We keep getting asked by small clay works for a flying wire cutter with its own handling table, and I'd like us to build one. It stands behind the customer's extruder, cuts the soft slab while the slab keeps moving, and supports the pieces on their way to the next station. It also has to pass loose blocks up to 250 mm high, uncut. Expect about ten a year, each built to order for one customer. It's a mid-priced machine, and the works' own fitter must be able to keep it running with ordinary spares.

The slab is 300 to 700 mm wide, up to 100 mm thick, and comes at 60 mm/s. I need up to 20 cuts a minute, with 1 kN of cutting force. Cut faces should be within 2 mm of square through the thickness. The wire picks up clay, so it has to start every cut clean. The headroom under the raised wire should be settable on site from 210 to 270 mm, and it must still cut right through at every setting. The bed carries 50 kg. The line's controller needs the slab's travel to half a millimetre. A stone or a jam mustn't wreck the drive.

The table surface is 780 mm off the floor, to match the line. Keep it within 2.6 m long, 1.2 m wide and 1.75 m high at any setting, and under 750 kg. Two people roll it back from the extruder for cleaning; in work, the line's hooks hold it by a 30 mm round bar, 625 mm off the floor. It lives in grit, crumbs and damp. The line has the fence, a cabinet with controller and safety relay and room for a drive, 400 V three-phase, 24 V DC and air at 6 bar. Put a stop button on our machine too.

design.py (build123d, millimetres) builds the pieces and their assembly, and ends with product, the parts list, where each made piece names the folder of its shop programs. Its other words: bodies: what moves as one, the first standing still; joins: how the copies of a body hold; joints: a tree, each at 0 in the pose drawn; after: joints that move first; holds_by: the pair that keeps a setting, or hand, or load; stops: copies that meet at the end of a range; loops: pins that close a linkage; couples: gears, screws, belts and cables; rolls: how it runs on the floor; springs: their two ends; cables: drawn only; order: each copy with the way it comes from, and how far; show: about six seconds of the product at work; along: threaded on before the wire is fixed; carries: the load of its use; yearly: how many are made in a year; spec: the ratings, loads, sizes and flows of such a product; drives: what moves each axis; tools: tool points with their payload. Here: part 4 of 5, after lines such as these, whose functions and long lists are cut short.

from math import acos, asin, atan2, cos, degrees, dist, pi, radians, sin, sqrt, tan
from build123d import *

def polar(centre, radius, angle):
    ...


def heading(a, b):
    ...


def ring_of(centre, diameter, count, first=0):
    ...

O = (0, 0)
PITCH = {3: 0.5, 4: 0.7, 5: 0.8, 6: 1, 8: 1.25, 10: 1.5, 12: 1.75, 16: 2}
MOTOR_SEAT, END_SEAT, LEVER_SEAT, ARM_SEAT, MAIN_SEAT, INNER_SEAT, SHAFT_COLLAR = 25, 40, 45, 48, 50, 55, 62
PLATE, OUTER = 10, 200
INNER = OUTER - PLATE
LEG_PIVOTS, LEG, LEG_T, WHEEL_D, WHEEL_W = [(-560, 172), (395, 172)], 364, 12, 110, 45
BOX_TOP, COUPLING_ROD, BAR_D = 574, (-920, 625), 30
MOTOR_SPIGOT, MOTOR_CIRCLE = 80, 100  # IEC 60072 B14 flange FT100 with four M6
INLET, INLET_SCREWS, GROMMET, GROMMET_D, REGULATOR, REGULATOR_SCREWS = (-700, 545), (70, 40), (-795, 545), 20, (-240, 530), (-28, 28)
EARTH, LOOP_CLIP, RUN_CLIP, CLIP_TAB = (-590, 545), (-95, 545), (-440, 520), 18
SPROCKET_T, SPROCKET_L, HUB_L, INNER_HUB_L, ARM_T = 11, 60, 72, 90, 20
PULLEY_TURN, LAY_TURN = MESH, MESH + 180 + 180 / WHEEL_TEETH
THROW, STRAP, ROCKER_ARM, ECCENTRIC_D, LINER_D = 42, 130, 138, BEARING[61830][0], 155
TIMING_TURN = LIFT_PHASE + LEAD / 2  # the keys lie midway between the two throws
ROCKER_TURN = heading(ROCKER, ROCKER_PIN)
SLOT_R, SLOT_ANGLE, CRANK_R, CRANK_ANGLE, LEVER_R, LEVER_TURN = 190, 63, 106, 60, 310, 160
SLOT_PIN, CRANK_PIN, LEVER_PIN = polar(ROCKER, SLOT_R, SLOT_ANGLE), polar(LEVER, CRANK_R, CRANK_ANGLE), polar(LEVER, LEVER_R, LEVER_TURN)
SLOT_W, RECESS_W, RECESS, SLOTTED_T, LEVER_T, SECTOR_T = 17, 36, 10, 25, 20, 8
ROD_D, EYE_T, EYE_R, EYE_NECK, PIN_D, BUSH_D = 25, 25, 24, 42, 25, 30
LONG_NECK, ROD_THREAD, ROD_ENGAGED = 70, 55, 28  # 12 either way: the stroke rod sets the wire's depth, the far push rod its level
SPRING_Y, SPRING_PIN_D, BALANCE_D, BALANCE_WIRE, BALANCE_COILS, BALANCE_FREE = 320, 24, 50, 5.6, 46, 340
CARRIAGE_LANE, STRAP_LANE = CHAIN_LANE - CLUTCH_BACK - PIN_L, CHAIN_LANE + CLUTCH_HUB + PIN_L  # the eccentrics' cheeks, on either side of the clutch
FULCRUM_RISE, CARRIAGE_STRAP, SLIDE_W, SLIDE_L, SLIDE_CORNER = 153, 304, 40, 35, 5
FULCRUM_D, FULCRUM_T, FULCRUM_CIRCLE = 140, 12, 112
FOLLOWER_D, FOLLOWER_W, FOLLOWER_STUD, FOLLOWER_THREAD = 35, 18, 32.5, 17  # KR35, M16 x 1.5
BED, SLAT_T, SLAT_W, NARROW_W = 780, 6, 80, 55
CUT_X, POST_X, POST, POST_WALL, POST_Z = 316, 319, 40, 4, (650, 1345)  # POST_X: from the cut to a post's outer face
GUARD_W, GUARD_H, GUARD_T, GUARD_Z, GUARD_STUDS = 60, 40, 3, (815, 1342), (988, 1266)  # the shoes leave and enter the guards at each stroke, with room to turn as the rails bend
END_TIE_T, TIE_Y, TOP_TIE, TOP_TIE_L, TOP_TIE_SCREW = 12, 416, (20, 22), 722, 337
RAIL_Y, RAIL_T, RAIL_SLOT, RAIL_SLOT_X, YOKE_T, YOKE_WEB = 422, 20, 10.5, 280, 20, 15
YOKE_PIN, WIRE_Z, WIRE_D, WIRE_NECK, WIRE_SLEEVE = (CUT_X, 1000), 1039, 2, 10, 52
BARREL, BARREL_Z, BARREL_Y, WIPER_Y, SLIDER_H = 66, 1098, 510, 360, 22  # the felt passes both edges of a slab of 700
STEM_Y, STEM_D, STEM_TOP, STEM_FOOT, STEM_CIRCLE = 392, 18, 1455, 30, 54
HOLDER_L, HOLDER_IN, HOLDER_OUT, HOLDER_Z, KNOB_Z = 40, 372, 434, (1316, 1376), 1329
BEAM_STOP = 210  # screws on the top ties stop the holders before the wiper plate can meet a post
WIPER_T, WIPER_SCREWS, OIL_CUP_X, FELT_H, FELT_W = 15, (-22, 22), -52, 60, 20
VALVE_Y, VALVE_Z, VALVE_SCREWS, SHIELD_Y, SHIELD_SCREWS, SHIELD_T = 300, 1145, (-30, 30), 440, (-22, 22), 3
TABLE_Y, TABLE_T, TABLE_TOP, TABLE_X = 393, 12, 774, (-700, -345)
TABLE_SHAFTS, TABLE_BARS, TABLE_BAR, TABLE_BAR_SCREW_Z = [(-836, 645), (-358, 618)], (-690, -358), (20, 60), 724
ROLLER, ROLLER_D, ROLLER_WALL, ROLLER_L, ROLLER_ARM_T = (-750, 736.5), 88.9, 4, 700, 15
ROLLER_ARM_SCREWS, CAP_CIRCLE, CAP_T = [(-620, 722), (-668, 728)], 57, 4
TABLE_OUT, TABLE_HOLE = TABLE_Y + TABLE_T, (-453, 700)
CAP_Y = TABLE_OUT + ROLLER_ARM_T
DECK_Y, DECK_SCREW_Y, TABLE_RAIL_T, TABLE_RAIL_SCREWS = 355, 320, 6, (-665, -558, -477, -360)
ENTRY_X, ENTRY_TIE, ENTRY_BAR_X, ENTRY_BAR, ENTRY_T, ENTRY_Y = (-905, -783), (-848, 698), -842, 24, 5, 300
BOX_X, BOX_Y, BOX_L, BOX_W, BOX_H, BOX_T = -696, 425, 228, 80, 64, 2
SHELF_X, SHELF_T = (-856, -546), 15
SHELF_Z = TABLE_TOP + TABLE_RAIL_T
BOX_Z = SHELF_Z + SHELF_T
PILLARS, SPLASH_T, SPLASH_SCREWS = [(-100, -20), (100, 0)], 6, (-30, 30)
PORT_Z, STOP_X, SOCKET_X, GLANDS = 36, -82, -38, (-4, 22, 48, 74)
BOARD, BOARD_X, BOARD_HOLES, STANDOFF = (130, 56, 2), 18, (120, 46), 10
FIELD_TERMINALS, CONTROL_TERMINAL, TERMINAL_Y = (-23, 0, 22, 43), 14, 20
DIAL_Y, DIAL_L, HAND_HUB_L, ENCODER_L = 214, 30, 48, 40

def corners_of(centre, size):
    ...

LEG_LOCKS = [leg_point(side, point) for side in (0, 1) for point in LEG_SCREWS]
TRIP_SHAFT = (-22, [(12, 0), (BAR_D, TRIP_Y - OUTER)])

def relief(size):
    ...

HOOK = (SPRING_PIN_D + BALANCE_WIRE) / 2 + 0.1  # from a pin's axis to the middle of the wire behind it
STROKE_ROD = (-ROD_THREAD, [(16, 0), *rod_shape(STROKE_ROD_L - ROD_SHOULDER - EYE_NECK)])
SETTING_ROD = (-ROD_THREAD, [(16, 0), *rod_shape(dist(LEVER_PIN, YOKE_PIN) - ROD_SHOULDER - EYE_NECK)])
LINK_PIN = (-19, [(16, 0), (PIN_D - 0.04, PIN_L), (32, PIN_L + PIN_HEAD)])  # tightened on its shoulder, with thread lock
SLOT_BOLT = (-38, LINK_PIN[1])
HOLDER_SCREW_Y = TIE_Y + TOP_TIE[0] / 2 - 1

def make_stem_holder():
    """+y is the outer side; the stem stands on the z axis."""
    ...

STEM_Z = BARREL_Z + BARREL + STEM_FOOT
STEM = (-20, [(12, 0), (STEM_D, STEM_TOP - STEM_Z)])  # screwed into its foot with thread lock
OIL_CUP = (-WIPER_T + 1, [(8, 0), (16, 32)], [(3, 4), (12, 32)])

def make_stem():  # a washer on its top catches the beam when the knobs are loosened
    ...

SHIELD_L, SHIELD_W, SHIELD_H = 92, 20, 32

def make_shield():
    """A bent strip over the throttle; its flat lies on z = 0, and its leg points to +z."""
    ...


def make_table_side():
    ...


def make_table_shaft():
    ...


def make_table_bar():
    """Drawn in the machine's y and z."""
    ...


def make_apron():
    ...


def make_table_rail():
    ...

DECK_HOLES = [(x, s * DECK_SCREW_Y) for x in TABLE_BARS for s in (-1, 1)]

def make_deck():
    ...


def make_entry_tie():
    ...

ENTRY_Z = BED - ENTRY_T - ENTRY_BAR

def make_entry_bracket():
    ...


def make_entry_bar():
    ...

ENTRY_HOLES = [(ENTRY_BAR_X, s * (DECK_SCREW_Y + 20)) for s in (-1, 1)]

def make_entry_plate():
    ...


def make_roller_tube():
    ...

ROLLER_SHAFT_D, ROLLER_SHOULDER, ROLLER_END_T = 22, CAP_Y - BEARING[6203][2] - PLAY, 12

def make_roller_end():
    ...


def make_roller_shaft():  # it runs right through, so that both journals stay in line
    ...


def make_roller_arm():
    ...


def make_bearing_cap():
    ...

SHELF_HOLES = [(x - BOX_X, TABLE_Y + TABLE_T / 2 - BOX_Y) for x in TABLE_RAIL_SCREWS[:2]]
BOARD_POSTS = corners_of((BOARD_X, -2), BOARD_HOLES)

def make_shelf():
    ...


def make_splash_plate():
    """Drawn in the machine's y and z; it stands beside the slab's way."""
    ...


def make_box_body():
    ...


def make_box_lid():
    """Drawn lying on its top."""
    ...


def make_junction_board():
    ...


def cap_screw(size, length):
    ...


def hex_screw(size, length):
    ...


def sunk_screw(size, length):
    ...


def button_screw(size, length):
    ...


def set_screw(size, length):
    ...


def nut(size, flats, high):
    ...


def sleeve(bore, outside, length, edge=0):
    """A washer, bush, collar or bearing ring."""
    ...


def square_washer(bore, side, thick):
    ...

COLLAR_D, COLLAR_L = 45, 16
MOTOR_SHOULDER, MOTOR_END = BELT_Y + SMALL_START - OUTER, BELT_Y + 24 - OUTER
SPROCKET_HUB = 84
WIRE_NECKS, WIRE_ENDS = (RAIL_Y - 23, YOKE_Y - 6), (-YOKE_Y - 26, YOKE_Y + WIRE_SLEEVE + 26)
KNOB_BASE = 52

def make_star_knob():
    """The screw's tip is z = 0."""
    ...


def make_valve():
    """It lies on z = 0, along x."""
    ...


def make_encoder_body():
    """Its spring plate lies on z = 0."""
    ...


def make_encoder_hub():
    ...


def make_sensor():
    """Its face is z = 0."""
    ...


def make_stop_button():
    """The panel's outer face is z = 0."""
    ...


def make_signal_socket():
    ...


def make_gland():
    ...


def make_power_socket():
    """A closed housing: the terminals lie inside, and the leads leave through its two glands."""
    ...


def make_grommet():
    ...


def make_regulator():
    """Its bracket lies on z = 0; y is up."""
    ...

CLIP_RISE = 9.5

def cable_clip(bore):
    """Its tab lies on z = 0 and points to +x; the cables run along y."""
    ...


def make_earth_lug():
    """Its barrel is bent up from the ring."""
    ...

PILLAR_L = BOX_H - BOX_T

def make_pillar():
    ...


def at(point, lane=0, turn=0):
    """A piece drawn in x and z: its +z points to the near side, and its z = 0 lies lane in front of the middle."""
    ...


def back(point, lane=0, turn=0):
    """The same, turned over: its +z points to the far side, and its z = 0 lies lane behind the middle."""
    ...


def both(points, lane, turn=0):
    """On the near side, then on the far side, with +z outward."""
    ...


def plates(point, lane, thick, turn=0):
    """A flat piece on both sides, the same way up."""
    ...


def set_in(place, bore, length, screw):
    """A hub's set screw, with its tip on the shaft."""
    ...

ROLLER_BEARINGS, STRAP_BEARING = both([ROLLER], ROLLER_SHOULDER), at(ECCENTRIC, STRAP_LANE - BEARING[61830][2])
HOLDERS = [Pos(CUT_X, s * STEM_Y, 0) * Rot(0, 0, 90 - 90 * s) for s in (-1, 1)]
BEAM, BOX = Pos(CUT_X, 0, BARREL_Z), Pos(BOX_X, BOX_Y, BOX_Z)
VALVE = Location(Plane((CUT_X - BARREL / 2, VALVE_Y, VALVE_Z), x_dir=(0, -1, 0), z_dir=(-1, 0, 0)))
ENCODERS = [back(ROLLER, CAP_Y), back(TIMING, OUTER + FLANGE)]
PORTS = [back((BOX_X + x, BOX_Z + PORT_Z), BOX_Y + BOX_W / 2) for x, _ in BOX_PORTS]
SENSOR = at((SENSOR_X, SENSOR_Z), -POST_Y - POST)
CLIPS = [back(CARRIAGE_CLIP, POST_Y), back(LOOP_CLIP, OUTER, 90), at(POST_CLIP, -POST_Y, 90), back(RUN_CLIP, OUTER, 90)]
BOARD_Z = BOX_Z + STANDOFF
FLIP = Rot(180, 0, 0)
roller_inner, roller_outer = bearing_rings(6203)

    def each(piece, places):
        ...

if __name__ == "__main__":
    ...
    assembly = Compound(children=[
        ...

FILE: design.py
        *each(cap_screw(5, 16), [BEAM * Pos(x, s * STEM_Y, BARREL + 6) for s in (-1, 1) for x, _ in ring_of(O, STEM_CIRCLE, 2)]),  # Stem foot screw
        *each(make_stem(), [Pos(CUT_X, s * STEM_Y, STEM_Z) for s in (-1, 1)]),  # Stem
        *each(sleeve(8.4, 24, 2), [Pos(CUT_X, s * STEM_Y, STEM_TOP) for s in (-1, 1)]),  # Stem washer
        *each(button_screw(8, 16), [Pos(CUT_X, s * STEM_Y, STEM_TOP + 2) for s in (-1, 1)]),  # Stem screw
        *each(make_stem_holder(), HOLDERS),  # Stem holder
        *each(make_star_knob(), both([(CUT_X, KNOB_Z)], STEM_Y + STEM_D / 2)),  # Star knob
        *each(hex_screw(8, 16), [Pos(CUT_X, s * HOLDER_SCREW_Y, GUARD_Z[1] + TOP_TIE[1] + 16) for s in (-1, 1)]),  # Holder screw
        BEAM * Pos((SHIELD_L - BARREL) / 2, -SHIELD_Y, BARREL + SHIELD_T) * FLIP * make_shield(),  # Shield-1
        *each(button_screw(5, 10), [BEAM * Pos(s, -SHIELD_Y, BARREL + SHIELD_T) for s in SHIELD_SCREWS]),  # Shield screw
        VALVE * make_valve(),  # Valve-1
        *each(cap_screw(4, 35), [VALVE * Pos(s, 0, 26) for s in VALVE_SCREWS]),  # Valve screw
        # infeed table
        *each(make_table_shaft(), [at(p) for p in TABLE_SHAFTS]),  # Table shaft
        *each(make_table_side(), plates(O, TABLE_Y, TABLE_T)),  # Table side
        *each(sleeve(13, 37, 3), both(TABLE_SHAFTS[:1], TABLE_OUT)),  # Table washer
        *each(square_washer(13.5, 40, 4), both(TABLE_SHAFTS[1:], TABLE_OUT)),  # Table square washer
        *each(hex_screw(12, 35), [side(p, TABLE_OUT + washer) for side in (at, back) for p, washer in zip(TABLE_SHAFTS, (3, 4))]),  # Table shaft screw
        *each(make_table_bar(), [Location(Plane.YZ.offset(x - TABLE_BAR[0] / 2)) for x in TABLE_BARS]),  # Table bar
        *each(hex_screw(10, 25), both([ENTRY_TIE, (TABLE_BARS[1], TABLE_BAR_SCREW_Z)], TABLE_OUT)),  # Table screw
        *each(make_apron(), [Pos(sum(TABLE_BARS) / 2, s * (DECK_Y + 5), TABLE_TOP - 44) for s in (-1, 1)]),  # Apron
        *each(make_table_rail(), [Pos(0, s * (TABLE_Y + TABLE_T / 2), TABLE_TOP + TABLE_RAIL_T * (s < 0)) * Rot(90 - 90 * s, 0, 0) for s in (-1, 1)]),  # Table rail
        *each(button_screw(5, 16), [Pos(x, s * (TABLE_Y + TABLE_T / 2), SHELF_Z) for s, skip in ((-1, 0), (1, 2)) for x in TABLE_RAIL_SCREWS[skip:]]),  # Table rail screw
        Pos(0, 0, TABLE_TOP) * make_deck(),  # Deck-1
        *each(sunk_screw(6, 16), [Pos(*p, BED) for p in DECK_HOLES + ENTRY_HOLES]),  # Deck screw
        at(ENTRY_TIE) * make_entry_tie(),  # Entry tie-1
        *each(make_entry_bracket(), plates(O, ENTRY_Y, TABLE_T)),  # Entry bracket
        Pos(ENTRY_BAR_X, 0, ENTRY_Z) * make_entry_bar(),  # Entry bar-1
        Pos(0, 0, BED - ENTRY_T) * make_entry_plate(),  # Entry plate-1
        at(ROLLER) * make_roller_tube(),  # Roller tube-1
        *each(make_roller_end(), both([ROLLER], ROLLER_L / 2 - ROLLER_END_T - 6)),  # Roller end
        at(ROLLER) * make_roller_shaft(),  # Roller shaft-1
        *each(roller_inner, ROLLER_BEARINGS),  # Roller bearing inner ring
        *each(roller_outer, ROLLER_BEARINGS),  # Roller bearing outer ring
        *each(make_roller_arm(), plates(O, TABLE_OUT, ROLLER_ARM_T)),  # Roller arm
        *each(hex_screw(10, 25), both(ROLLER_ARM_SCREWS, CAP_Y)),  # Roller arm screw
        at(ROLLER, CAP_Y) * make_bearing_cap(),  # Bearing cap-1
        *each(cap_screw(5, 12), [at(p, CAP_Y + CAP_T) for p in ring_of(ROLLER, CAP_CIRCLE, 3)]),  # Cap screw
        # electrics and air
        *each(make_encoder_body(), ENCODERS),  # Encoder
        *each(make_encoder_hub(), ENCODERS),  # Encoder hub
        *each(set_screw(4, 6), [set_in(place, 12, 2 * ENCODER_L - 10, 6) for place in ENCODERS]),  # Encoder set screw
        *each(cap_screw(5, 10), [place * Pos(*p, 2) for place in ENCODERS for p in ring_of(O, CAP_CIRCLE, 3)]),  # Encoder screw
        SENSOR * make_sensor(),  # Top sensor-1
        BOX * Pos(0, 0, -SHELF_T) * make_shelf(),  # Shelf-1
        *each(sunk_screw(5, 30), [BOX * Pos(*p) for p in SHELF_HOLES]),  # Shelf screw
        Location(Plane.YZ.offset(SHELF_X[0] - SPLASH_T)) * make_splash_plate(),  # Splash plate-1
        *each(hex_screw(6, 16), [Pos(SHELF_X[0] - SPLASH_T, BOX_Y + y, SHELF_Z + SHELF_T / 2) * Rot(0, -90, 0) for y in SPLASH_SCREWS]),  # Splash screw
        BOX * make_box_body(),  # Box body-1
        *each(make_pillar(), [BOX * Pos(*p, BOX_T) for p in PILLARS]),  # Pillar
        BOX * Pos(0, 0, BOX_H + BOX_T) * FLIP * make_box_lid(),  # Box lid-1
        *each(button_screw(5, 10), [BOX * Pos(*p, BOX_H + BOX_T) for p in PILLARS]),  # Lid screw
        *each(sleeve(3, 4.2, STANDOFF), [BOX * Pos(*p) for p in BOARD_POSTS]),  # Standoff
        BOX * Pos(BOARD_X, -2, STANDOFF) * make_junction_board(),  # Junction board-1
        *each(cap_screw(3, 8), [BOX * Pos(*p, STANDOFF + BOARD[2]) for p in BOARD_POSTS]),  # Board screw
        PORTS[0] * make_stop_button(),  # Stop button-1
        PORTS[0] * Pos(0, 0, -BOX_T - 6) * nut(22, 27, 6),  # Stop button nut-1
        PORTS[1] * make_signal_socket(),  # Signal socket-1
        PORTS[1] * Pos(0, 0, -BOX_T - 4) * nut(20, 24, 4),  # Socket nut-1
        *each(make_gland(), PORTS[2:]),  # Gland
        *each(nut(12, 15, 4), [place * Pos(0, 0, -BOX_T - 4) for place in PORTS[2:]]),  # Gland nut
        back(INLET, OUTER) * make_power_socket(),  # Power socket-1
        *each(cap_screw(5, 12), [back(p, OUTER + 4) for p in corners_of(INLET, INLET_SCREWS)]),  # Socket screw
        back(GROMMET, INNER) * make_grommet(),  # Grommet-1
        back(REGULATOR, OUTER, 180) * make_regulator(),  # Regulator-1
        *each(cap_screw(5, 12), [back((REGULATOR[0] + s, REGULATOR[1]), OUTER + 3) for s in REGULATOR_SCREWS]),  # Regulator screw
        back(EARTH, OUTER) * sleeve(6.4, 11, 0.7),  # Earth washer-1
        back(EARTH, OUTER + 0.7, 180) * make_earth_lug(),  # Earth lug-1
        back(EARTH, OUTER + 1.5) * cap_screw(6, 10),  # Earth screw-1
        *each(cable_clip(15), CLIPS[:3]),  # Loop clip
        CLIPS[3] * cable_clip(12),  # Cable clip-1
        *each(cap_screw(5, 10), [place * Pos(CLIP_TAB, 0, 2) for place in CLIPS]),  # Clip screw
    ])


# ================================================================ product
YELLOW, RED, GREEN, BROWN, BLACK, BRIGHT, ZINC, GREY = "#eaa400 paint", "#c8222a paint", "#3f7d55 paint", "#5a4032 paint", "blackened steel", "steel", "zinc steel", "#6a6058 paint"
S235, S355, C45, CRMO, IRON, DC01 = "mild steel S235", "structural steel S355", "steel C45", "alloy steel 42CrMo4", "cast iron", "steel DC01"
COUNT, PIECES = {}, {}


def made(material, finish, **names):
    for folder, count in names.items():
        name = folder.replace("run_out", "run-out").replace("_", " ").capitalize()
        COUNT[name], PIECES[name] = count, {"folder": folder, "material": material, "finish": finish}


def bought(name, count, what, finish=None, **more):
    COUNT[name], PIECES[name] = count, {"bought": what, **({"finish": finish} if finish else {}), **more}


def unit(name, count, what, finish, material, grams, *threads):
    bought(name, count, what, finish, material=material, grams=grams, **({"threads": list(threads)} if threads else {}))


def thread(d, start, end, male=False, pitch=None):
    return {"male": male, "d": d, "pitch": pitch or PITCH[d], "from": list(start), "to": list(end)}


made(S235, YELLOW, far_plate=1, near_plate=1, cross_tie=5, stay=2, leg=4, leg_web=2, short_leg_bar=1, axle=4, motor_plate=1, vent_plate=1, box_stay=2, box_cover=1, gear_cover=1, clutch_cover=1,
     guard_boss=1, small_flange=4, pinion_flange=1, timing_flange=1, encoder_flange=1, lever_flange=2, idler_arm=1, spring_bracket=1, anchor_pin=1, guide_block=4, bush_block=4,
     rod_guard=2, side_beam=2, end_member=2, middle_member=1, carriage_arm=1, carriage_tie=2, tail_arm=2, slat_bar=2, slat_rib=5, post_sleeve=8, post=3, sensor_post=1, post_guard=4,
     guide_foot=4, end_tie=2, top_tie=2, stem_foot=2, stem_holder=2, shield=1, table_side=2, table_bar=2, table_rail=2, entry_tie=1, entry_bar=1, roller_arm=2, bearing_cap=1, shelf=1, splash_plate=1)
made(C45, YELLOW, slat_clamp=14, track=2)
made(DC01, YELLOW, box_body=1, box_lid=1)
made(IRON, YELLOW, wheel=4)
made(S355, RED, hub=2, long_hub=2, inner_hub=1, rocker_arm=1, slotted_arm=1, lever=2, rod_eye=4, threaded_eye=2, stroke_rod=1, push_rod=1, setting_rod=1, strap=1, carriage_strap=1, yoke=2)
made(S235, RED, sector=2, hand_hub=1, finger_pin=1, wiper_plate=1)
made(IRON, RED, spoked_pulley=1, shoe=4)
made(S235, BROWN, long_leg_bar=1, coupling_rod=1, guard_stud=1, trip_arm=1, end_disc=2, table_shaft=2, roller_tube=1, roller_end=2)
made(S355, BROWN, crank=1, roller_shaft=1)
made(C45, BROWN, trip_shaft=1)
made(IRON, BROWN, small_pulley=1, idler=1)
made(S235, GREY, entry_slat=1, slat=3, narrow_slat=1, run_out_plate=1, deck=1, entry_plate=1, apron=2)
made(S235, GREEN, entry_bracket=2)
made(S235, BLACK, cartridge=1, idler_stud=1, idler_spacer=2, clutch_spacer=1, gear_spacer=1, rider_post=1, wire_sleeve=1)
made(S355, BLACK, fulcrum=1)
made(S355, ZINC, rail=2)
made(C45, BRIGHT, pulley_shaft=1, layshaft=1, timing_shaft=1, rocker_shaft=1, lever_shaft=1, pinion=1, guide_bar=4)
made(CRMO, BRIGHT, eccentric=1)
made(CRMO, BLACK, link_pin=8, slot_pin=1)
made(IRON, "cast iron", gear_wheel=1)
made("hardened shaft steel", BRIGHT, guide_rod=2)
made("stainless steel 304", "stainless steel", stem=2)
made("aluminium 6061-T6", "aluminium", dial=1)
made("phosphor bronze", "bronze", slide_block=2)
made("acetal (POM)", "white plastic", chain_rider=1)
made("spring steel", BLACK, balance_spring=1)
made("rubber NBR", "black rubber", buffer=4)
made("felt", "grey felt", felt=1)
made("FR4", "green plastic", junction_board=1)
made(CRMO, BRIGHT, carriage_eccentric=1)

LOCKED = ("Pulley screw", "Pulley disc screw", "Arm disc screw", "Hub screw", "Hook screw", "Wheel screw", "Clamp screw", "Tie screw", "Holder screw", "Shield screw", "Leg screw", "Idler screw", "Trip screw",
          "Inner set screw", "Hub set screw", "Encoder set screw", "Lever screw", "Sector screw", "Slot nut", "Shoe screw", "Yoke screw", "Foot screw", "Motor screw", "Stem screw",
          "Rider screw", "Fulcrum screw", "Pulley pin", "Idler arm screw", "Track roller nut", "Oiler nut", "Beam stop")
for name, count, what, finish in [
    ("Tie screw", 8, "ISO4017 M12x25", ZINC), ("Stay screw", 4, "ISO4017 M10x30", BLACK), ("Leg screw", 8, "ISO4017 M10x25", ZINC), ("Wheel screw", 4, "ISO4017 M10x20", BLACK),
    ("Box washer", 8, "ISO7089 M10", BLACK), ("Box screw", 8, "ISO4017 M10x25", BLACK), ("Cover screw", 14, "ISO7380 M5x10", ZINC), ("Boss screw", 1, "ISO4017 M10x60", ZINC),
    ("Trip screw", 1, "ISO4017 M10x25", BLACK), ("Track screw", 4, "ISO4017 M10x40", ZINC), ("Flange screw", 36, "ISO10642 M10x20", YELLOW), ("Motor screw", 4, "ISO4762 M6x20", BLACK),
    ("Pulley screw", 1, "ISO4017 M10x25", BLACK), ("Idler arm screw", 2, "ISO4017 M10x45", ZINC), ("Idler screw", 1, "ISO4017 M10x60", BLACK),
    ("Pulley disc screw", 1, "ISO10642 M12x35", BLACK), ("Inner set screw", 2, "ISO4026 M8x12", BLACK), ("Hook screw", 2, "ISO4017 M12x25", RED), ("Hub screw", 1, "ISO4017 M12x25", BLACK), ("Hub set screw", 4, "ISO4026 M8x10", BLACK),
    ("Arm disc screw", 1, "ISO10642 M12x35", BLACK), ("Slot washer", 2, "ISO7089 M16", ZINC), ("Slot nut", 1, "ISO4032 M16", ZINC), ("Sector screw", 4, "ISO4017 M10x25", BLACK),
    ("Lever washer", 2, "ISO7089 M12", BLACK), ("Lever screw", 2, "ISO4017 M12x45", BLACK), ("Bracket tie screw", 1, "ISO4017 M12x40", YELLOW), ("Bracket screw", 1, "ISO4017 M10x35", BLACK),
    ("Guide block screw", 8, "ISO4762 M8x30", BLACK), ("Guide set screw", 2, "ISO4026 M8x25", BLACK), ("Bush block screw", 8, "ISO4762 M8x35", BLACK), ("Carriage screw", 4, "ISO4017 M10x35", ZINC),
    ("Slat bar screw", 8, "ISO4762 M8x25", YELLOW), ("Clamp screw", 14, "ISO4017 M8x12", ZINC), ("Slat screw", 14, "ISO10642 M6x16", ZINC), ("Guide bar screw", 8, "ISO4762 M8x60", ZINC),
    ("Foot screw", 4, "ISO4017 M8x30", ZINC), ("Top tie screw", 4, "ISO7380 M6x30", YELLOW), ("Shoe screw", 8, "ISO7380 M8x30", ZINC), ("Yoke screw", 4, "ISO7380 M8x45", RED),
    ("Wing nut", 1, "DIN315 M8", ZINC), ("Wire nut", 1, "ISO4032 M8", BLACK), ("Wiper screw", 2, "ISO4762 M6x25", BLACK),
    ("Stem foot screw", 4, "ISO4762 M5x16", ZINC), ("Holder screw", 2, "ISO4017 M8x16", ZINC), ("Beam stop", 4, "ISO4762 M6x12", ZINC), ("Shield screw", 2, "ISO7380 M5x10", ZINC), ("Valve screw", 2, "ISO4762 M4x35", BLACK),
    ("Table shaft screw", 4, "ISO4017 M12x35", ZINC), ("Table screw", 4, "ISO4017 M10x25", BLACK), ("Table rail screw", 6, "ISO7380 M5x16", ZINC), ("Deck screw", 6, "ISO10642 M6x16", ZINC),
    ("Roller arm screw", 4, "ISO4017 M10x25", YELLOW), ("Cap screw", 3, "ISO4762 M5x12", BLACK), ("Encoder screw", 6, "ISO4762 M5x10", BLACK), ("Shelf screw", 2, "ISO10642 M5x30", ZINC),
    ("Splash screw", 2, "ISO4017 M6x16", ZINC), ("Lid screw", 2, "ISO7380 M5x10", ZINC), ("Standoff", 4, "STANDOFF M3x10", ZINC), ("Board screw", 4, "ISO4762 M3x8", ZINC),
    ("Collar screw", 6, "ISO4026 M8x10", BLACK), ("Encoder set screw", 2, "ISO4026 M4x6", BLACK), ("Socket screw", 4, "ISO4762 M5x12", ZINC), ("Regulator screw", 2, "ISO4762 M5x12", ZINC),
    ("Rod nut", 2, "ISO4032 M16", RED), ("Bracket washer", 1, "ISO7089 M10", YELLOW), ("Track roller washer", 2, "ISO7089 M16", ZINC), ("Track roller nut", 2, "ISO4035 M16x1.5", ZINC),
    ("Rib screw", 15, "ISO10642 M6x16", ZINC), ("Stem screw", 2, "ISO7380 M8x16", ZINC), ("Earth screw", 1, "ISO4762 M6x10", ZINC), ("Clip screw", 4, "ISO4762 M5x10", ZINC),
    ("Rider screw", 2, "ISO4017 M12x30", ZINC), ("Fulcrum screw", 4, "ISO4017 M10x20", ZINC), ("Oiler nut", 2, "ISO4032 M8", ZINC), ("Hub dowel", 4, "ISO2338 6x30", RED),
    ("Pulley pin", 1, "ISO4026 M8x40", BLACK), ("Post guard stud", 8, "STUD M6x12", YELLOW),
]:
    bought(name, count, what + " with thread lock" * (name in LOCKED), finish)
for name, count, what, finish, grams in [
    ("Tie washer", 8, "large washer ISO 7094 for M12", ZINC, 43), ("Hook washer", 2, "large washer ISO 7094 for M12", RED, 43), ("Hub washer", 1, "large washer ISO 7094 for M12", RED, 43), ("Stay washer", 4, "wide washer ISO 7093 for M10", BLACK, 12),
    ("Idler washer", 1, "wide washer ISO 7093 for M10", BLACK, 12), ("Carriage washer", 2, "wide washer ISO 7093 for M10", BLACK, 12), ("Table washer", 2, "wide washer ISO 7093 for M12", BLACK, 22),
    ("Wheel washer", 4, "large washer ISO 7094 for M10", YELLOW, 19), ("Pulley washer", 1, "large washer ISO 7094 for M10", BLACK, 19), ("Track washer", 4, "square washer DIN 436 for M10", ZINC, 19),
    ("Table square washer", 2, "square washer DIN 436 for M12", YELLOW, 46), ("Leg washer", 8, "wide washer ISO 7093 for M10", ZINC, 12), ("Idler arm washer", 2, "wide washer ISO 7093 for M10", ZINC, 12),
    ("Stem washer", 2, "wide washer ISO 7093 for M8", ZINC, 6), ("Wire washer", 2, "wide washer ISO 7093 for M8", ZINC, 6), ("Earth washer", 1, "serrated washer DIN 6798 A for M6", ZINC, 0.4),
    ("Rider washer", 2, "large washer ISO 7094 for M12", ZINC, 43), ("Loop clip", 3, "rubber-lined cable clip DIN 3016, 15", ZINC, 12), ("Cable clip", 1, "rubber-lined cable clip DIN 3016, 12", ZINC, 11),
    ("Motor key", 1, "parallel key DIN 6885 A 8 x 7 x 50", BRIGHT, 21), ("Pulley key", 2, "parallel key DIN 6885 A 12 x 8 x 45", BRIGHT, 32), ("Dial key", 1, "parallel key DIN 6885 A 12 x 8 x 63", BRIGHT, 46),
    ("Hub key", 2, "parallel key DIN 6885 A 14 x 9 x 63", BRIGHT, 59), ("Long key", 4, "parallel key DIN 6885 A 14 x 9 x 90", BRIGHT, 86), ("Gear key", 1, "parallel key DIN 6885 A 16 x 10 x 40", BRIGHT, 46),
    ("Sprocket key", 1, "parallel key DIN 6885 A 16 x 10 x 56", BRIGHT, 66), ("Inner key", 1, "parallel key DIN 6885 A 16 x 10 x 100", BRIGHT, 121), ("Clutch key", 1, "parallel key DIN 6885 A 16 x 10 x 160", BRIGHT, 197),
    ("Strap bearing inner ring", 1, "sealed ball bearing 61830-2RS C3 150 x 190 x 20", BRIGHT, 480), ("Strap bearing outer ring", 1, "sealed ball bearing 61830-2RS C3 150 x 190 x 20", BRIGHT, 720),
    ("Main bearing inner ring", 9, "sealed ball bearing 6210-2RS 50 x 90 x 20", BRIGHT, 160), ("Main bearing outer ring", 9, "sealed ball bearing 6210-2RS 50 x 90 x 20", BRIGHT, 300),
    ("Pinion bearing inner ring", 1, "sealed ball bearing 6208-2RS 40 x 80 x 18", BRIGHT, 120), ("Pinion bearing outer ring", 1, "sealed ball bearing 6208-2RS 40 x 80 x 18", BRIGHT, 250),
    ("Chain", 1, "roller chain ISO 606 12B-1, 19.05 pitch, 74 links", BLACK, 1620), ("Slip clutch", 1, "friction slip clutch 350 N m with sprocket 12B-1, 34 teeth, bore 55", BLACK, 7800),
    ("Track roller", 2, "track roller bearing KR35 with stud", BRIGHT, 90),
]:
    unit(name, count, what, finish, "steel", grams)
for place, count, number in (("Idler", 1, 6205), ("Roller", 2, 6203)):
    for ring in ("inner", "outer"):
        bought(f"{place} bearing {ring} ring", count, f"BEARING {number}", BLACK)
GEARMOTOR = "helical geared motor 400 V 3~ 1.1 kW, 4:1, 350 rpm, 30 N m, with thermal protector and spring-applied brake 10 N m"
CYLINDER = "rodless pneumatic cylinder, bore 40, stroke 720, 6 bar, with end position switches"
ENCODER = "hollow-shaft encoder 24 V, 1024 lines with index, bore 12"
unit("Gearmotor", 1, GEARMOTOR, "dark grey paint", "cast iron", 26000, *[thread(6, (*p, 0), (*p, -12)) for p in ring_of(O, MOTOR_CIRCLE, 4, 45)])
unit("Gearmotor shaft", 1, GEARMOTOR, BRIGHT, "steel", 600, thread(10, (0, 0, MOTOR_END), (0, 0, MOTOR_END - 24)))
unit("Collar", 6, "set collar DIN 705 A 30", BLACK, "steel", 105, thread(8, (0, COLLAR_D / 2, COLLAR_L / 2), (0, BAR_D / 2, COLLAR_L / 2)))
unit("Belt", 1, "endless flat belt 40 x 4 x 1590, aramid core, fitted with 0.5 % of stretch", "#4a3e34 rubber", "rubber", 290)
unit("Track roller stud", 2, PIECES["Track roller"]["bought"], BRIGHT, "steel", 80, thread(16, (0, 0, FOLLOWER_THREAD - FOLLOWER_STUD), (0, 0, -FOLLOWER_STUD), True, 1.5))
unit("Sprocket", 1, "hub sprocket ISO 606 12B-1, 34 hardened teeth, bore 55 with keyway and M8 set screw hole", BLACK, "steel", 4000,
     thread(8, (0, SPROCKET_HUB / 2, SPROCKET_L / 2), (0, INNER_SEAT / 2, SPROCKET_L / 2)))
unit("Strap liner", 1, "self-lubricating wrapped bronze bush with graphite pockets 150 x 155 x 30", "bronze", "bronze", 310)
unit("Strap bush", 1, "sintered bronze bush 25 x 30 x 25", "bronze", "bronze", 37)
unit("Wheel bush", 4, "PTFE-lined wrapped steel bush 25 x 28 x 40", BRIGHT, "steel", 38)
unit("Wear strip", 4, "PTFE-lined steel bearing strip 24 x 1.5 x 168", "grey plastic", "steel", 44)
unit("Rod bush", 6, "sintered bronze bush 25 x 30 x 30", "bronze", "bronze", 44)
unit("Guide bush", 4, "sintered bronze bush 30 x 38 x 50", "bronze", "bronze", 145)
unit("Bellows", 2, "rubber bellows with breather holes for a 30 rod, 160 to 270 long", "black rubber", "rubber NBR", 170)
unit("Cutting wire", 1, "cutting wire 2 with eyes in square-necked M8 draw bolts", BRIGHT, "spring steel", 122, *[thread(8, (0, 0, s * WIRE_NECKS[1]), (0, 0, end), True) for s, end in zip((-1, 1), WIRE_ENDS)])
for name in ("Star knob", "Brake knob"):
    unit(name, 2, "star knob 63 with M8 screw", "black plastic", "bakelite", 95, thread(8, (0, 0, KNOB_BASE), (0, 0, 0), True))
unit("Wiper cylinder", 1, CYLINDER, YELLOW, "aluminium", 5700,
     *[thread(5, (x, y, BARREL), (x, y, BARREL - 12)) for x, y in corners_of(O, (STEM_CIRCLE, 2 * STEM_Y))], *[thread(5, (s, -SHIELD_Y, BARREL), (s, -SHIELD_Y, BARREL - 10)) for s in SHIELD_SCREWS],
     *[thread(4, (-BARREL / 2, VALVE_Y + s, VALVE_Z - BARREL_Z), (10 - BARREL / 2, VALVE_Y + s, VALVE_Z - BARREL_Z)) for s in VALVE_SCREWS])
unit("Wiper slider", 1, CYLINDER, RED, "aluminium", 900, *[thread(6, (0, y, -SLIDER_H), (0, y, 14 - SLIDER_H)) for y in WIPER_SCREWS])
unit("Valve", 1, "5/3 solenoid valve G1/4, centre exhausted, two coils 24 V 2 W", "black plastic", "aluminium", 380)
for name, count in (("Oil cup", 1), ("Drive oiler", 2)):
    unit(name, count, "oil cup M8", RED, "brass", 32, thread(8, (0, 0, 0), (0, 0, OIL_CUP[0]), True))
unit("Encoder", 2, ENCODER, "black paint", "aluminium", 110)
unit("Encoder hub", 2, ENCODER, BRIGHT, "steel", 65, thread(4, (0, 12, ENCODER_L - 5), (0, 6, ENCODER_L - 5)))
unit("Top sensor", 1, "inductive sensor M12 x 1 with stop collar, 24 V PNP, 4 mm", "nickel", "brass", 35, thread(12, (0, 0, POST), (0, 0, 0), True, 1))
unit("Pillar", 2, "hexagon spacer M5 x 62, male and female", ZINC, "steel", 27, thread(5, (0, 0, 0), (0, 0, -10), True), thread(5, (0, 0, PILLAR_L), (0, 0, PILLAR_L - 12)))
unit("Stop button", 1, "emergency stop button 22 mm, two break contacts, 24 V 2 A", "red plastic", "PA6", 45, thread(22, (0, 0, 0), (0, 0, -14), True, 1.5))
unit("Stop button nut", 1, "lock nut M22 x 1.5 of the button", "black plastic", "PA6", 3, thread(22, (0, 0, 0), (0, 0, 6), pitch=1.5))
unit("Signal socket", 1, "keyed M23 socket, 19 poles, 24 V 7 A", "nickel", "brass", 55, thread(20, (0, 0, 0), (0, 0, -12), True, 1.5))
unit("Socket nut", 1, "lock nut M20 x 1.5 of the connector", "nickel", "brass", 6, thread(20, (0, 0, 0), (0, 0, 4), pitch=1.5))
unit("Gland", 4, "cable gland M12 x 1.5", "grey plastic", "PA6", 4, thread(12, (0, 0, 0), (0, 0, -8), True, 1.5))
unit("Gland nut", 4, "lock nut M12 x 1.5 of the gland", "grey plastic", "PA6", 1, thread(12, (0, 0, 0), (0, 0, 4), pitch=1.5))
unit("Power socket", 1, "mains inlet socket in a closed surface housing with two M20 cable glands, keyed industrial plug size 6B, 10 poles and earth, 500 V 16 A", "grey paint", "aluminium", 380)
unit("Grommet", 1, "rubber grommet for a 12 cable and a 20 hole", "black rubber", "rubber NBR", 4)
unit("Earth lug", 1, "ring terminal M6 for the earth wire, 2.5 mm2, bent", "tin", "copper", 2)
unit("Regulator", 1, "air filter regulator G1/4, 6 bar, with gauge, inlet coupling and lockable shut-off and exhaust valve", "grey plastic", "aluminium", 450)
for name, size, length in (("Link pin", 16, LINK_PIN[0]), ("Slot pin", 16, SLOT_BOLT[0]), ("Stroke rod", 16, STROKE_ROD[0]), ("Setting rod", 16, SETTING_ROD[0]), ("Trip shaft", 12, TRIP_SHAFT[0]), ("Stem", 12, STEM[0])):
    PIECES[name]["threads"] = [thread(size, (0, 0, -relief(size)[1]), (0, 0, length), True)]
for name, size, points, deep in (("Rocker arm", 16, [(ROCKER_ARM, 0)], ARM_T), ("Carriage strap", 16, [(CARRIAGE_STRAP, 0)], EYE_T), ("Lever", 16, [(LEVER_R, 0)], LEVER_T), ("Yoke", 16, [O], YOKE_T),
                                 ("Crank", 16, [polar(O, CRANK_R, CRANK_ANGLE)], ARM_T), ("Stem foot", 12, [O], STEM_FOOT)):
    PIECES[name]["threads"] = [thread(size, (*p, 0), (*p, deep)) for p in points]
PIECES["Threaded eye"]["threads"] = [thread(16, (LONG_NECK, 0, EYE_T / 2), (LONG_NECK - 42, 0, EYE_T / 2))]
PIECES["Fulcrum"]["threads"] = [thread(16, (0, 0, INNER + CARRIAGE_LANE), (0, 0, INNER + CARRIAGE_LANE - 23)), *[thread(10, (*p, 0), (*p, FULCRUM_T)) for p in ring_of(O, FULCRUM_CIRCLE, 4, 45)]]
PIECES["Cross tie"]["threads"] = [thread(12, (0, 0, s * (OUTER - 1)), (0, 0, s * (OUTER - 27))) for s in (-1, 1)]


def copies(*names):
    """"Leg" gives all its copies, "Leg 1 3" those numbered, "Leg near" and "Leg far" the first and the second half."""
    found = []
    for text in names:
        words = text.split()
        numbers = [int(w) for w in words if w.isdigit()]
        name = " ".join(w for w in words if not w.isdigit() and w not in ("near", "far"))
        count = COUNT[name]
        numbers = numbers or {"near": range(1, count // 2 + 1), "far": range(count // 2 + 1, count + 1)}.get(words[-1], range(1, count + 1))
        found += [f"{name}-{k}" for k in numbers]
    return found


def joined(how, *pairs):
    """Each pair of lists is joined copy by copy; a single copy is joined to all the others."""
    joins = []
    for first, second in pairs:
        a, b = copies(first), copies(second)
        joins += [[a[k * len(a) // max(len(a), len(b))], b[k * len(b) // max(len(a), len(b))], how] for k in range(max(len(a), len(b)))]
    return joins


def way(angle):
    return [cos(radians(angle)), 0, sin(radians(angle))]


NEAR, FAR, UP, DOWN, LEFT, RIGHT = [0, -1, 0], [0, 1, 0], [0, 0, 1], [0, 0, -1], [-1, 0, 0], [1, 0, 0]


def put(direction, travel, *names):
    """One step for each name, in turn."""
    return [{"put": [name] if name[0] == "@" else copies(*name.split(" + ")), "from": direction, "travel": travel} for name in names]


def outside(travel, *names):
    """The near copies go on from the near side, the far ones from the far side."""
    return put(NEAR, travel, *[f"{n} near" for n in names]) + put(FAR, travel, *[f"{n} far" for n in names])


def group(name, first, *steps):
    return [{"group": name, "steps": [{"put": copies(*first.split(" + "))}, *[step for some in steps for step in some]]}]


def rings(place, *numbers):
    return " + ".join(f"{place} bearing {ring} ring {' '.join(map(str, numbers))}" for ring in ("inner", "outer"))


def span(first, last):
    return " ".join(map(str, range(first, last + 1)))


def hinge(name, on, point, lane=0, **more):
    return {"name": name, "type": "hinge", "on": on, "moves": name, "at": [point[0], -lane, point[1]], "axis": NEAR, **more}


def pinned(first, second, point, lane):
    return {"between": [first, second], "at": [point[0], -lane, point[1]], "axis": NEAR}


def hook(point, other):
    x, z = polar(point, HOOK, heading(other, point))
    return [x, -SPRING_Y, z]


def leg_frame(k, bar):
    legs = ("Leg 2", "Leg 1") if k == 1 else ("Leg 3", "Leg 4")
    return group(f"leg frame {k}", legs[1], put(NEAR, 450, bar, f"Leg web {k}", legs[0], f"Axle {k}"), put(FAR, 30, f"Axle {k + 2}"), put(NEAR, 450, f"Cross tie {3 + k}"))


def leg_screws(first, inward):
    """They are brought in from below, past the leg's tie."""
    aside = [80 if x > LEG_PIVOTS[k // 2][0] else -80 for k, (x, _) in enumerate(LEG_LOCKS)][::-1]
    return [{"put": [f"{name}-{first + k}"], "path": [[0, inward, 0], [dx, 0, -150]]} for name in ("Leg washer", "Leg screw") for k, dx in enumerate(aside)]

SETTING, HEIGHTS = BEAM_STOP - 5 - HOLDER_L / 2, [HOLDER_Z[1] - STEM_TOP, HOLDER_Z[0] - STEM_Z]
BODIES = {
    "frame": copies("Far plate"),
    "motor": copies("Gearmotor shaft", "Motor key", "Small pulley", "Pulley washer", "Pulley screw"),
    "idler": copies("Idler", "Idler bearing outer ring"),
    "pulley": copies("Pulley shaft", "Pulley key", "Pinion", "Spoked pulley", "Pulley pin", "End disc 1", "Pulley disc screw", "Main bearing inner ring 1", "Pinion bearing inner ring"),
    "layshaft": copies("Layshaft", "Gear key", "Sprocket key", "Gear wheel", "Gear spacer", "Sprocket", "Inner set screw 1", "Main bearing inner ring 5 9"),
    "timing": copies("Timing shaft", "Clutch key", "Clutch spacer", "Slip clutch", "Eccentric", "Carriage eccentric", "Strap bearing inner ring", "Dial key", "Dial", "Hand hub", "Hub washer", "Hub screw", "Main bearing inner ring 2 6", "Encoder hub 2", "Encoder set screw 2"),
    "lift strap": copies("Strap", "Strap bearing outer ring", "Strap bush"),
    "carriage strap": copies("Carriage strap", "Strap liner", "Link pin 7"),
    "fulcrum block": copies("Slide block 1"), "drive block": copies("Slide block 2"),
    "slotted arm": copies("Rocker shaft", "Inner key", "Inner hub", "Inner set screw 2", "Rocker arm", "Link pin 1", "Long key 1 2", "Long hub 1", "Hub set screw 1", "Slotted arm", "End disc 2",
                          "Arm disc screw", "Slot pin", "Slot washer", "Slot nut", "Main bearing inner ring 3 7"),
    "stroke rod": copies("Stroke rod", "Rod eye 1", "Threaded eye 1", "Rod nut 1", "Rod bush 1 2"),
    "lever": copies("Lever shaft", "Hub key", "Long key 3 4", "Hub", "Long hub 2", "Hub dowel", "Hub set screw 2 3 4", "Crank", "Finger pin", "Hook washer 1", "Hook screw 1", "Link pin 2 3 5", "Lever", "Sector", "Sector screw", "Lever washer", "Lever screw", "Main bearing inner ring 4 8"),
    "near push rod": copies("Push rod", "Rod eye 2 3", "Rod bush 3 4"),
    "far push rod": copies("Setting rod", "Rod eye 4", "Threaded eye 2", "Rod nut 2", "Rod bush 5 6"),
    "carriage": copies("Side beam", "End member", "Middle member", "Rod guard", "Bush block", "Guide bush", "Bush block screw", "Carriage arm", "Track roller stud", "Carriage tie", "Carriage washer",
                       "Carriage screw", "Tail arm", "Slat bar", "Slat bar screw", "Slat clamp", "Clamp screw", "Entry slat", "Slat", "Narrow slat", "Run-out plate", "Slat screw", "Post", "Sensor post", "Guide bar",
                       "Guide bar screw", "Post guard", "Post guard stud", "Guide foot", "Foot screw", "Buffer", "End tie", "Top tie", "Top tie screw", "Top sensor",
                       "Slat rib", "Rib screw", "Post sleeve", "Track roller washer", "Track roller nut", "Loop clip 1 3", "Clip screw 1 3", "Beam stop"),
    "near tail roller": copies("Track roller 1"), "far tail roller": copies("Track roller 2"),
    "lift": copies("Rail", "Yoke", "Yoke screw", "Shoe", "Wear strip", "Shoe screw", "Link pin 4 6", "Cutting wire", "Wire washer", "Wire sleeve", "Wing nut", "Wire nut"),
    "holders": copies("Stem holder", "Star knob", "Holder screw"),
    "beam": copies("Wiper cylinder", "Stem foot", "Stem foot screw", "Stem", "Stem washer", "Stem screw", "Shield", "Shield screw", "Valve", "Valve screw"),
    "wiper": copies("Wiper slider", "Wiper plate", "Wiper screw", "Felt", "Oil cup"),
    "roller": copies("Roller tube", "Roller end", "Roller shaft", "Roller bearing inner ring", "Encoder hub 1", "Encoder set screw 1"),
    **{f"wheel {k}": copies(f"Wheel {k}", f"Wheel bush {k}") for k in range(1, 5)},
}
JOINS = [
    # MAG fillet welds; the rods are butt-welded to their eyes, with a single bevel
    *joined("weld", ("Leg web", "Leg"), ("Axle 3 1 2 4", "Leg"), ("Long leg bar", "Leg 1 2"), ("Short leg bar", "Leg 3 4"), ("Inner hub", "Rocker arm"), ("Long hub 1", "Slotted arm"),
            ("Long hub 2", "Crank"), ("Hub", "Lever"), ("Stroke rod", "Rod eye 1"), ("Push rod", "Rod eye 2 3"), ("Setting rod", "Rod eye 4"),
            ("Side beam 1", "End member"), ("Side beam 2", "End member"), ("Side beam", "Middle member"), ("Side beam", "Carriage tie 1"),
            ("Rod guard 1", "End member"), ("Rod guard 2", "End member"), ("Rod guard", "Middle member"), ("Carriage arm", "Middle member"), ("Carriage arm", "End member 1"), ("Tail arm", "Carriage tie 1"),
            ("Post", "Side beam 1 1 2"), ("Sensor post", "Side beam 2"), ("Post guard 1 2 4", "Post"), ("Post guard 3", "Sensor post"), ("End tie 1 2 2", "Post"), ("End tie 1", "Sensor post"),
            ("Table side 1", "Table bar"), ("Table side 2", "Table bar"), ("Apron 1", "Table bar"), ("Apron 2", "Table bar"), ("Entry bracket", "Entry tie"), ("Entry bracket", "Entry bar"),
            ("Roller tube", "Roller end"), ("Roller shaft", "Roller end"), ("Finger pin", "Crank"), ("Anchor pin", "Spring bracket"), ("Guard stud", "Motor plate"),
            ("Post", "Post sleeve 1 5 2 6 4 8"), ("Sensor post", "Post sleeve 3 7")),
    *joined("press", ("Cartridge", "Near plate"), ("Pulley shaft", "Main bearing inner ring 1"), ("Timing shaft", "Main bearing inner ring 2 6"), ("Rocker shaft", "Main bearing inner ring 3 7"),
            ("Lever shaft", "Main bearing inner ring 4 8"), ("Layshaft", "Main bearing inner ring 5 9"), ("Pulley shaft", "Pinion bearing inner ring"),
            ("Idler stud", "Idler bearing inner ring"), ("Idler", "Idler bearing outer ring"), ("Roller shaft", "Roller bearing inner ring"), ("Pulley shaft", "Pinion"), ("Layshaft", "Gear wheel"),
            ("Eccentric 1", "Strap bearing inner ring"), ("Strap", "Strap bearing outer ring"), ("Strap", "Strap bush"), ("Carriage strap", "Strap liner"),
            ("Rod eye", "Rod bush 1 3 4 5"), ("Threaded eye", "Rod bush 2 6"), ("Bush block", "Guide bush"), ("Wheel", "Wheel bush"), ("Lever", "Hub dowel"),
            ("Box body", "Standoff"), ("Post guard", "Post guard stud")),
    *joined("glue", ("Buffer", "Guide foot"), ("Felt", "Wiper plate"), ("Shoe", "Wear strip")),
]
ROD_SLOPE, PUSH_SLOPE = heading(SLOT_PIN, CRANK_PIN), heading(LEVER_PIN, YOKE_PIN)
ORDER = [
    # far plate, legs and ties
    {"put": copies("Far plate")},
    *put(FAR, 40, "Small flange 4 + Encoder flange + Lever flange 2", f"Flange screw {span(25, 36)}"),
    *put(NEAR, 40, "Fulcrum"), *put(FAR, 40, "Fulcrum screw"),
    *leg_frame(1, "Long leg bar"), *leg_frame(2, "Short leg bar"),
    *put(NEAR, 80, "@leg frame 1", "@leg frame 2", "Cross tie 1 2 3 + Stay"), *leg_screws(5, -40),
    *put(FAR, 40, "Tie washer 4 5 6 7 8 + Stay washer far", "Tie screw 4 5 6 7 8 + Stay screw far"),
    # shafts: each bearing is warmed and pushed on by its inner ring, and then slides in its flange
    *group("layshaft", "Layshaft", put(way(LAY_TURN), 30, "Gear key + Sprocket key"), put(FAR, 110, "Gear wheel", "Gear spacer", rings("Main", 9)), put(NEAR, 290, "Sprocket"),
           put(way(LAY_TURN + 90), 40, "Inner set screw 1"), put(NEAR, 40, rings("Main", 5))),
    *group("pulley shaft", "Pulley shaft", put(way(PULLEY_TURN), 30, "Pulley key 1"), put(FAR, 110, "Pinion"), put(NEAR, 140, rings("Main", 1))),
    *group("rocker shaft", "Rocker shaft", put(way(ROCKER_TURN), 30, "Inner key")),
    *put(NEAR, 560, "@layshaft", "@pulley shaft", "@rocker shaft"), *put(FAR, 40, rings("Pinion", 1), rings("Main", 7), "Pinion flange + Small flange 3", f"Flange screw {span(17, 24)}"),
    *group("rocker arm", "Rocker arm", put(NEAR, 30, "Inner hub")),
    *group("lift strap", "Strap", put(NEAR, 40, rings("Strap", 1), "Strap bush"), put(NEAR, 50, "Eccentric 1", "@rocker arm"), put(FAR, 60, "Link pin 1")),
    *group("carriage strap", "Carriage strap", put(NEAR, 40, "Strap liner", "Slide block 2"), put(NEAR, 70, "Link pin 7")),
    *group("timing shaft", "Timing shaft", put(way(TIMING_TURN), 30, "Clutch key"), put(FAR, 290, "@lift strap", "Slip clutch", "@carriage strap", "Carriage eccentric", "Clutch spacer", rings("Main", 6)),
           put(NEAR, 140, rings("Main", 2))),
    *put(NEAR, 560, "@timing shaft"), *put(way(ROCKER_TURN + 90), 40, "Inner set screw 2"), *put(NEAR, 150, rings("Main", 3)), *put(NEAR, 70, "Slide block 1", "Link pin 8"),
    *group("lever shaft", "Lever shaft", put(FAR, 280, rings("Main", 8)), put(NEAR, 280, rings("Main", 4))), *put(NEAR, 900, "@lever shaft"),
    {"put": copies("Chain"), "in_place": "wound"},  # it is laid on and closed with its connecting link
    *group("rider", "Rider post", put(NEAR, 40, "Chain rider", "Rider washer 1", "Rider screw 1")), *put(UP, 150, "@rider"), *put(FAR, 40, "Rider washer 2", "Rider screw 2"),
    # near plate and wheels
    *group("near plate", "Near plate", put(FAR, 40, "Cartridge")), *put(NEAR, 280, "@near plate"),
    *put(NEAR, 40, "Tie washer 1 2 3 + Stay washer near", "Tie screw 1 2 3 + Stay screw near"), *leg_screws(1, 40),
    *put(NEAR, 280, "Small flange 1 2 + Timing flange + Lever flange 1"), *put(NEAR, 40, f"Flange screw {span(1, 16)}"),
    *[step for k in range(1, 5) for step in group(f"wheel {k}", f"Wheel {k}", put(NEAR, 50, f"Wheel bush {k}")) + put(NEAR if k < 3 else FAR, 70, f"@wheel {k}")], *outside(70, "Wheel washer", "Wheel screw"),
    *[{"put": [f"Brake knob-{k}"], "path": [[0, inward, 0], [-200, 0, 0]]} for k, inward in ((1, 30), (2, -30))],  # from the infeed end, between the legs
    # drive box
    *group("motor", "Motor plate", put(NEAR, 40, "Guard stud"), put(FAR, 120, "Gearmotor + Gearmotor shaft"), put(NEAR, 40, "Motor screw")), *put(LEFT, 320, "@motor"),
    *put(NEAR, 40, "Box washer 3 4", "Box screw 3 4"), *put(FAR, 60, "Box stay"), *put(NEAR, 40, "Box washer 1 2", "Box screw 1 2"), *put(FAR, 100, "Vent plate"), *put(FAR, 40, "Box washer far", "Box screw far"),
    *put(FAR, 40, "Grommet", "Power socket + Regulator + Loop clip 2 + Cable clip", "Socket screw + Regulator screw + Clip screw 2 4", "Earth washer", "Earth lug", "Earth screw"),
    *group("gear cover", "Gear cover", put(UP, 30, "Drive oiler"), put(DOWN, 30, "Oiler nut")),
    *outside(50, "Track", "Track washer", "Track screw"), *put(UP, 120, "@gear cover", "Clutch cover + Box cover"), *put(UP, 30, "Cover screw"),
    # carriage and portal: the rods run free in the bushes before any block is screwed tight, and so line them up
    *group("tail", "Carriage tie 1", outside(160, "Tail arm")),
    *[step for k in range(1, 5) for step in group(f"bush {k}", f"Bush block {k}", put(LEFT if k % 2 else RIGHT, 70, f"Guide bush {k}"))],
    *[step for k in range(1, 5) for step in group(f"guard {k}", f"Post guard {k}", put(RIGHT if k % 2 else LEFT, 20, f"Post guard stud {2 * k - 1} {2 * k}"))],
    *group("carriage", "End member 1", put(FAR, 300, "Carriage arm"), put(UP, 60, "Middle member"), put(DOWN, 80, "Rod guard"), put(UP, 60, "End member 2"), outside(40, "Side beam"),
           put(NEAR, 60, "Post 1 2"), put(FAR, 60, "Post 3 + Sensor post"), put(RIGHT, 50, "Post sleeve"), put(UP, 40, "End tie"),
           put(DOWN, 80, "@tail", "Carriage tie 2"), outside(50, "Carriage washer", "Carriage screw"),
           put(LEFT, 60, "@guard 1", "@guard 3"), put(RIGHT, 60, "@guard 2", "@guard 4"),
           put(DOWN, 80, *[f"@bush {k}" for k in range(1, 5)]), put(LEFT, 1250, "Guide rod"), put(UP, 50, "Bush block screw"), put(LEFT, 300, "Bellows", "Guide block 1 3"), put(RIGHT, 70, "Guide block 2 4"),
           put(FAR, 50, "Track roller stud 1 + Track roller 1"), put(NEAR, 50, "Track roller stud 2 + Track roller 2"), outside(30, "Track roller washer", "Track roller nut"),
           put(UP, 60, "Slat bar"), put(FAR, 40, "Slat bar screw near", "Loop clip 1", "Clip screw 1"), put(NEAR, 40, "Slat bar screw far", "Loop clip 3", "Clip screw 3"),
           put(DOWN, 780, "Guide bar"), put(RIGHT, 70, "Guide bar screw 1 3 5 7"), put(LEFT, 70, "Guide bar screw 2 4 6 8"), put(NEAR, 60, "Top sensor")),
    *put(UP, 480, "@carriage"), *outside(45, "Guide block screw", "Guide set screw"),
    *put(UP, 60, "Slat clamp"), *outside(30, "Clamp screw"),
    *[step for k, name in enumerate(copies("Entry slat", "Slat", "Narrow slat"), 1)
      for step in group(f"slat {k}", name.replace("-", " "), put(DOWN, 30, f"Slat rib {k}"), put(UP, 30, f"Rib screw {span(3 * k - 2, 3 * k)}"))],
    *put(UP, 60, *[f"@slat {k}" for k in range(1, 6)], "Run-out plate", "Slat screw"),
    # wire frame and wiper beam
    *[step for k in range(1, 5) for step in group(f"shoe {k}", f"Shoe {k}", put(RIGHT if k % 2 else LEFT, 60, f"Wear strip {k}"))],
    *put(DOWN, 560, *[f"@shoe {k}" for k in range(1, 5)]), *outside(50, "Guide foot", "Foot screw", "Buffer"),
    *outside(45, "Rail", "Shoe screw", "Yoke", "Yoke screw"),
    *group("beam", "Wiper cylinder + Wiper slider", put(DOWN, 40, "Wiper plate", "Wiper screw"), put(UP, 50, "Oil cup", "Stem foot + Shield", "Stem foot screw + Shield screw", "Stem"),
           put(LEFT, 50, "Valve", "Valve screw"), put(UP, 110, "Stem holder", "Stem washer", "Stem screw")),
    *put(UP, 400, "@beam"), *outside(60, "Top tie", "Top tie screw", "Star knob"), *put(UP, 30, "Holder screw", "Beam stop"),
    # linkage
    *group("bracket", "Spring bracket", put(NEAR, 30, "Anchor pin")), *put(NEAR, 60, "@bracket", "Bracket washer", "Bracket tie screw + Bracket screw"),
    *[step for k, turn in enumerate((ROCKER_TURN, ROCKER_TURN + 180, LEVER_TURN, LEVER_TURN + 180), 1) for step in put(way(turn), 20, f"Long key {k}")],
    *group("crank", "Crank", put(NEAR, 30, "Long hub 2", "Finger pin")), *put(NEAR, 240, "@crank"), *put(way(LEVER_TURN), 20, "Hub key"),
    *group("stroke rod", "Stroke rod", put(way(ROD_SLOPE + 180), 40, "Rod eye 1"), put(way(ROD_SLOPE), 70, "Rod nut 1", "Threaded eye 1"), put(NEAR, 40, "Rod bush 1 2")),
    *group("slotted arm", "Slotted arm", put(FAR, 30, "Long hub 1", "Slot washer 1", "@stroke rod"), put(FAR, 80, "Slot pin"), put(NEAR, 50, "Slot washer 2", "Slot nut")),
    *put(NEAR, 130, "@slotted arm"), *put(NEAR, 80, "End disc 2", "Arm disc screw", "Link pin 2"),
    *group("near lever", "Lever 1", put(FAR, 70, "Hub dowel near", "Hub 1", "Sector 1", "Sector screw near")), *group("far lever", "Lever 2", put(NEAR, 70, "Hub dowel far", "Hub 2", "Sector 2", "Sector screw far")),
    *put(NEAR, 90, "@near lever"), *put(FAR, 90, "@far lever"), *outside(60, "Lever washer", "Lever screw"),
    *put(way(ROCKER_TURN - 90), 30, "Hub set screw 1"), *put(way(LEVER_TURN + 90), 30, "Hub set screw 2 3"), *put(way(LEVER_TURN - 90), 30, "Hub set screw 4"),
    *group("near push rod", "Push rod", put(way(PUSH_SLOPE + 180), 40, "Rod eye 2"), put(way(PUSH_SLOPE), 40, "Rod eye 3"), put(NEAR, 40, "Rod bush 3 4")),
    *group("far push rod", "Setting rod", put(way(PUSH_SLOPE + 180), 40, "Rod eye 4"), put(way(PUSH_SLOPE), 70, "Rod nut 2", "Threaded eye 2"), put(NEAR, 40, "Rod bush 5 6")),
    *put(NEAR, 60, "@near push rod", "Link pin 3 4"), *put(FAR, 60, "@far push rod", "Link pin 5 6"),
    *put(NEAR, 60, "Balance spring", "Hook washer", "Hook screw", "Trip shaft", "Trip arm", "Trip screw"),
    *put(way(TIMING_TURN), 20, "Dial key"), *put(NEAR, 100, "Dial", "Hand hub", "Hub washer", "Hub screw", "Guard boss", "Boss screw"),
    # belt drive
    *group("idler", "Idler", put(NEAR, 50, rings("Idler", 1)), put(FAR, 70, "Idler stud")),
    *put(RIGHT, 20, "Motor key"), *put(NEAR, 100, "Idler spacer", "Idler arm", "Idler arm washer", "Idler arm screw", "@idler", "Idler washer", "Idler screw", "Small pulley", "Pulley washer", "Pulley screw"),
    *put(way(PULLEY_TURN), 20, "Pulley key 2"), *put(NEAR, 100, "Spoked pulley", "Pulley pin", "End disc 1", "Pulley disc screw", "Belt"),
    # infeed table
    *[{"put": [collar], "from": UP, "travel": 60} for collar in copies("Collar")], *put(NEAR, 850, "Coupling rod + Table shaft"), *put(LEFT, 15, "Collar screw"),
    *group("entry", "Entry tie", outside(110, "Entry bracket"), put(UP, 30, "Entry bar")),
    *group("table", "Table bar 1", put(RIGHT, 30, "Apron", "Table bar 2"), outside(30, "Table side"), put(UP, 100, "@entry"), outside(40, "Table screw")),
    *put(UP, 220, "@table"), *outside(50, "Table washer", "Table square washer", "Table shaft screw"),
    *group("roller", "Roller shaft", outside(140, "Roller end"), put(NEAR, 800, "Roller tube"), put(NEAR, 60, rings("Roller", 1)), put(FAR, 60, rings("Roller", 2))),
    *put(UP, 120, "@roller"), *outside(60, "Roller arm", "Roller arm screw"), *put(NEAR, 30, "Bearing cap", "Cap screw"),
    *put(FAR, 60, "Encoder + Encoder hub", "Encoder screw"), *put(DOWN, 20, "Encoder set screw"), *put(UP, 40, "Table rail", "Table rail screw", "Deck + Entry plate", "Deck screw"),
    # terminal box, and the wire and its felt last
    *put(UP, 50, "Shelf", "Shelf screw"), *put(LEFT, 30, "Splash plate", "Splash screw"),
    *group("box", "Box body", put(DOWN, 20, "Standoff"), put(UP, 80, "Junction board", "Board screw"), put(FAR, 60, "Stop button + Signal socket + Gland"), put(NEAR, 15, "Socket nut + Gland nut"),
           [{"put": copies("Stop button nut"), "path": [[0, -42, 0], [0, 0, 50]]}]),
    *put(UP, 90, "@box", "Pillar", "Box lid", "Lid screw"),
    *put(NEAR, 1000, "Cutting wire"), *outside(90, "Wire washer"), *put(NEAR, 90, "Wire sleeve", "Wing nut"), *put(FAR, 40, "Wire nut"), *put(DOWN, 70, "Felt"),
]


def cable(d, finish, *points):
    """Points are (x, y, z, direction); a body's name holds for the points after it."""
    through, body = [], "frame"
    for point in points:
        if isinstance(point, str):
            body = point
        else:
            through.append([body, list(point[:3]), list(point[3])])
    return {"d": d, "finish": finish, "through": through}


def into_box(port):
    """Through a gland and down to its terminal."""
    x, z = BOX_X + GLANDS[port], BOX_Z + PORT_Z
    return (x, BOX_Y + 66, z, NEAR), (x, BOX_Y + 30, z, NEAR), (BOX_X + BOARD_X + FIELD_TERMINALS[port], BOX_Y + 14, BOARD_Z + 11, DOWN)


def clipped(k, across, up, direction):
    """A place in a clip's ring, measured from its middle."""
    return (*(CLIPS[k] * Pos(across, 0, CLIP_RISE + up)).position, direction)


def slack_loop(y, radius):
    """A turn of spare line on the beam, which pays out when the beam is set to the right and up; the points after it are on the carriage."""
    x, z = CUT_X - 190, VALVE_Z + 100
    return (x, y, z - radius, LEFT), (x - radius, y + 6, z, UP), (x, y + 12, z + radius, RIGHT), (x + radius, y + 18, z, DOWN), (x, y + 26, z - radius, LEFT), "carriage"


def down_post(across, up):
    """Outside the post and clear of the bed to the carriage's clip, and in a loose bow to the clip on the far plate."""
    x, y, _, _ = clipped(0, across, up, DOWN)
    return (x, y + 6, 1030, DOWN), (x, y + 14, 900, DOWN), (x, y + 2, 760, DOWN), clipped(0, across, up, DOWN), (x, y, 680, DOWN), "frame", (x + 36, 300 + up, 560 + across, (0, -3, -2)), clipped(1, across, up, LEFT)


def to_box(across, up, port):
    """Through the second clip, and up outside the table."""
    return clipped(3, across, up, LEFT), (-560 + 4 * across, 400 + 4 * up, 590, (-1, 3, 2)), (BOX_X + GLANDS[port] + 24, 535, 740, (-1, 0, 3)), *into_box(port)
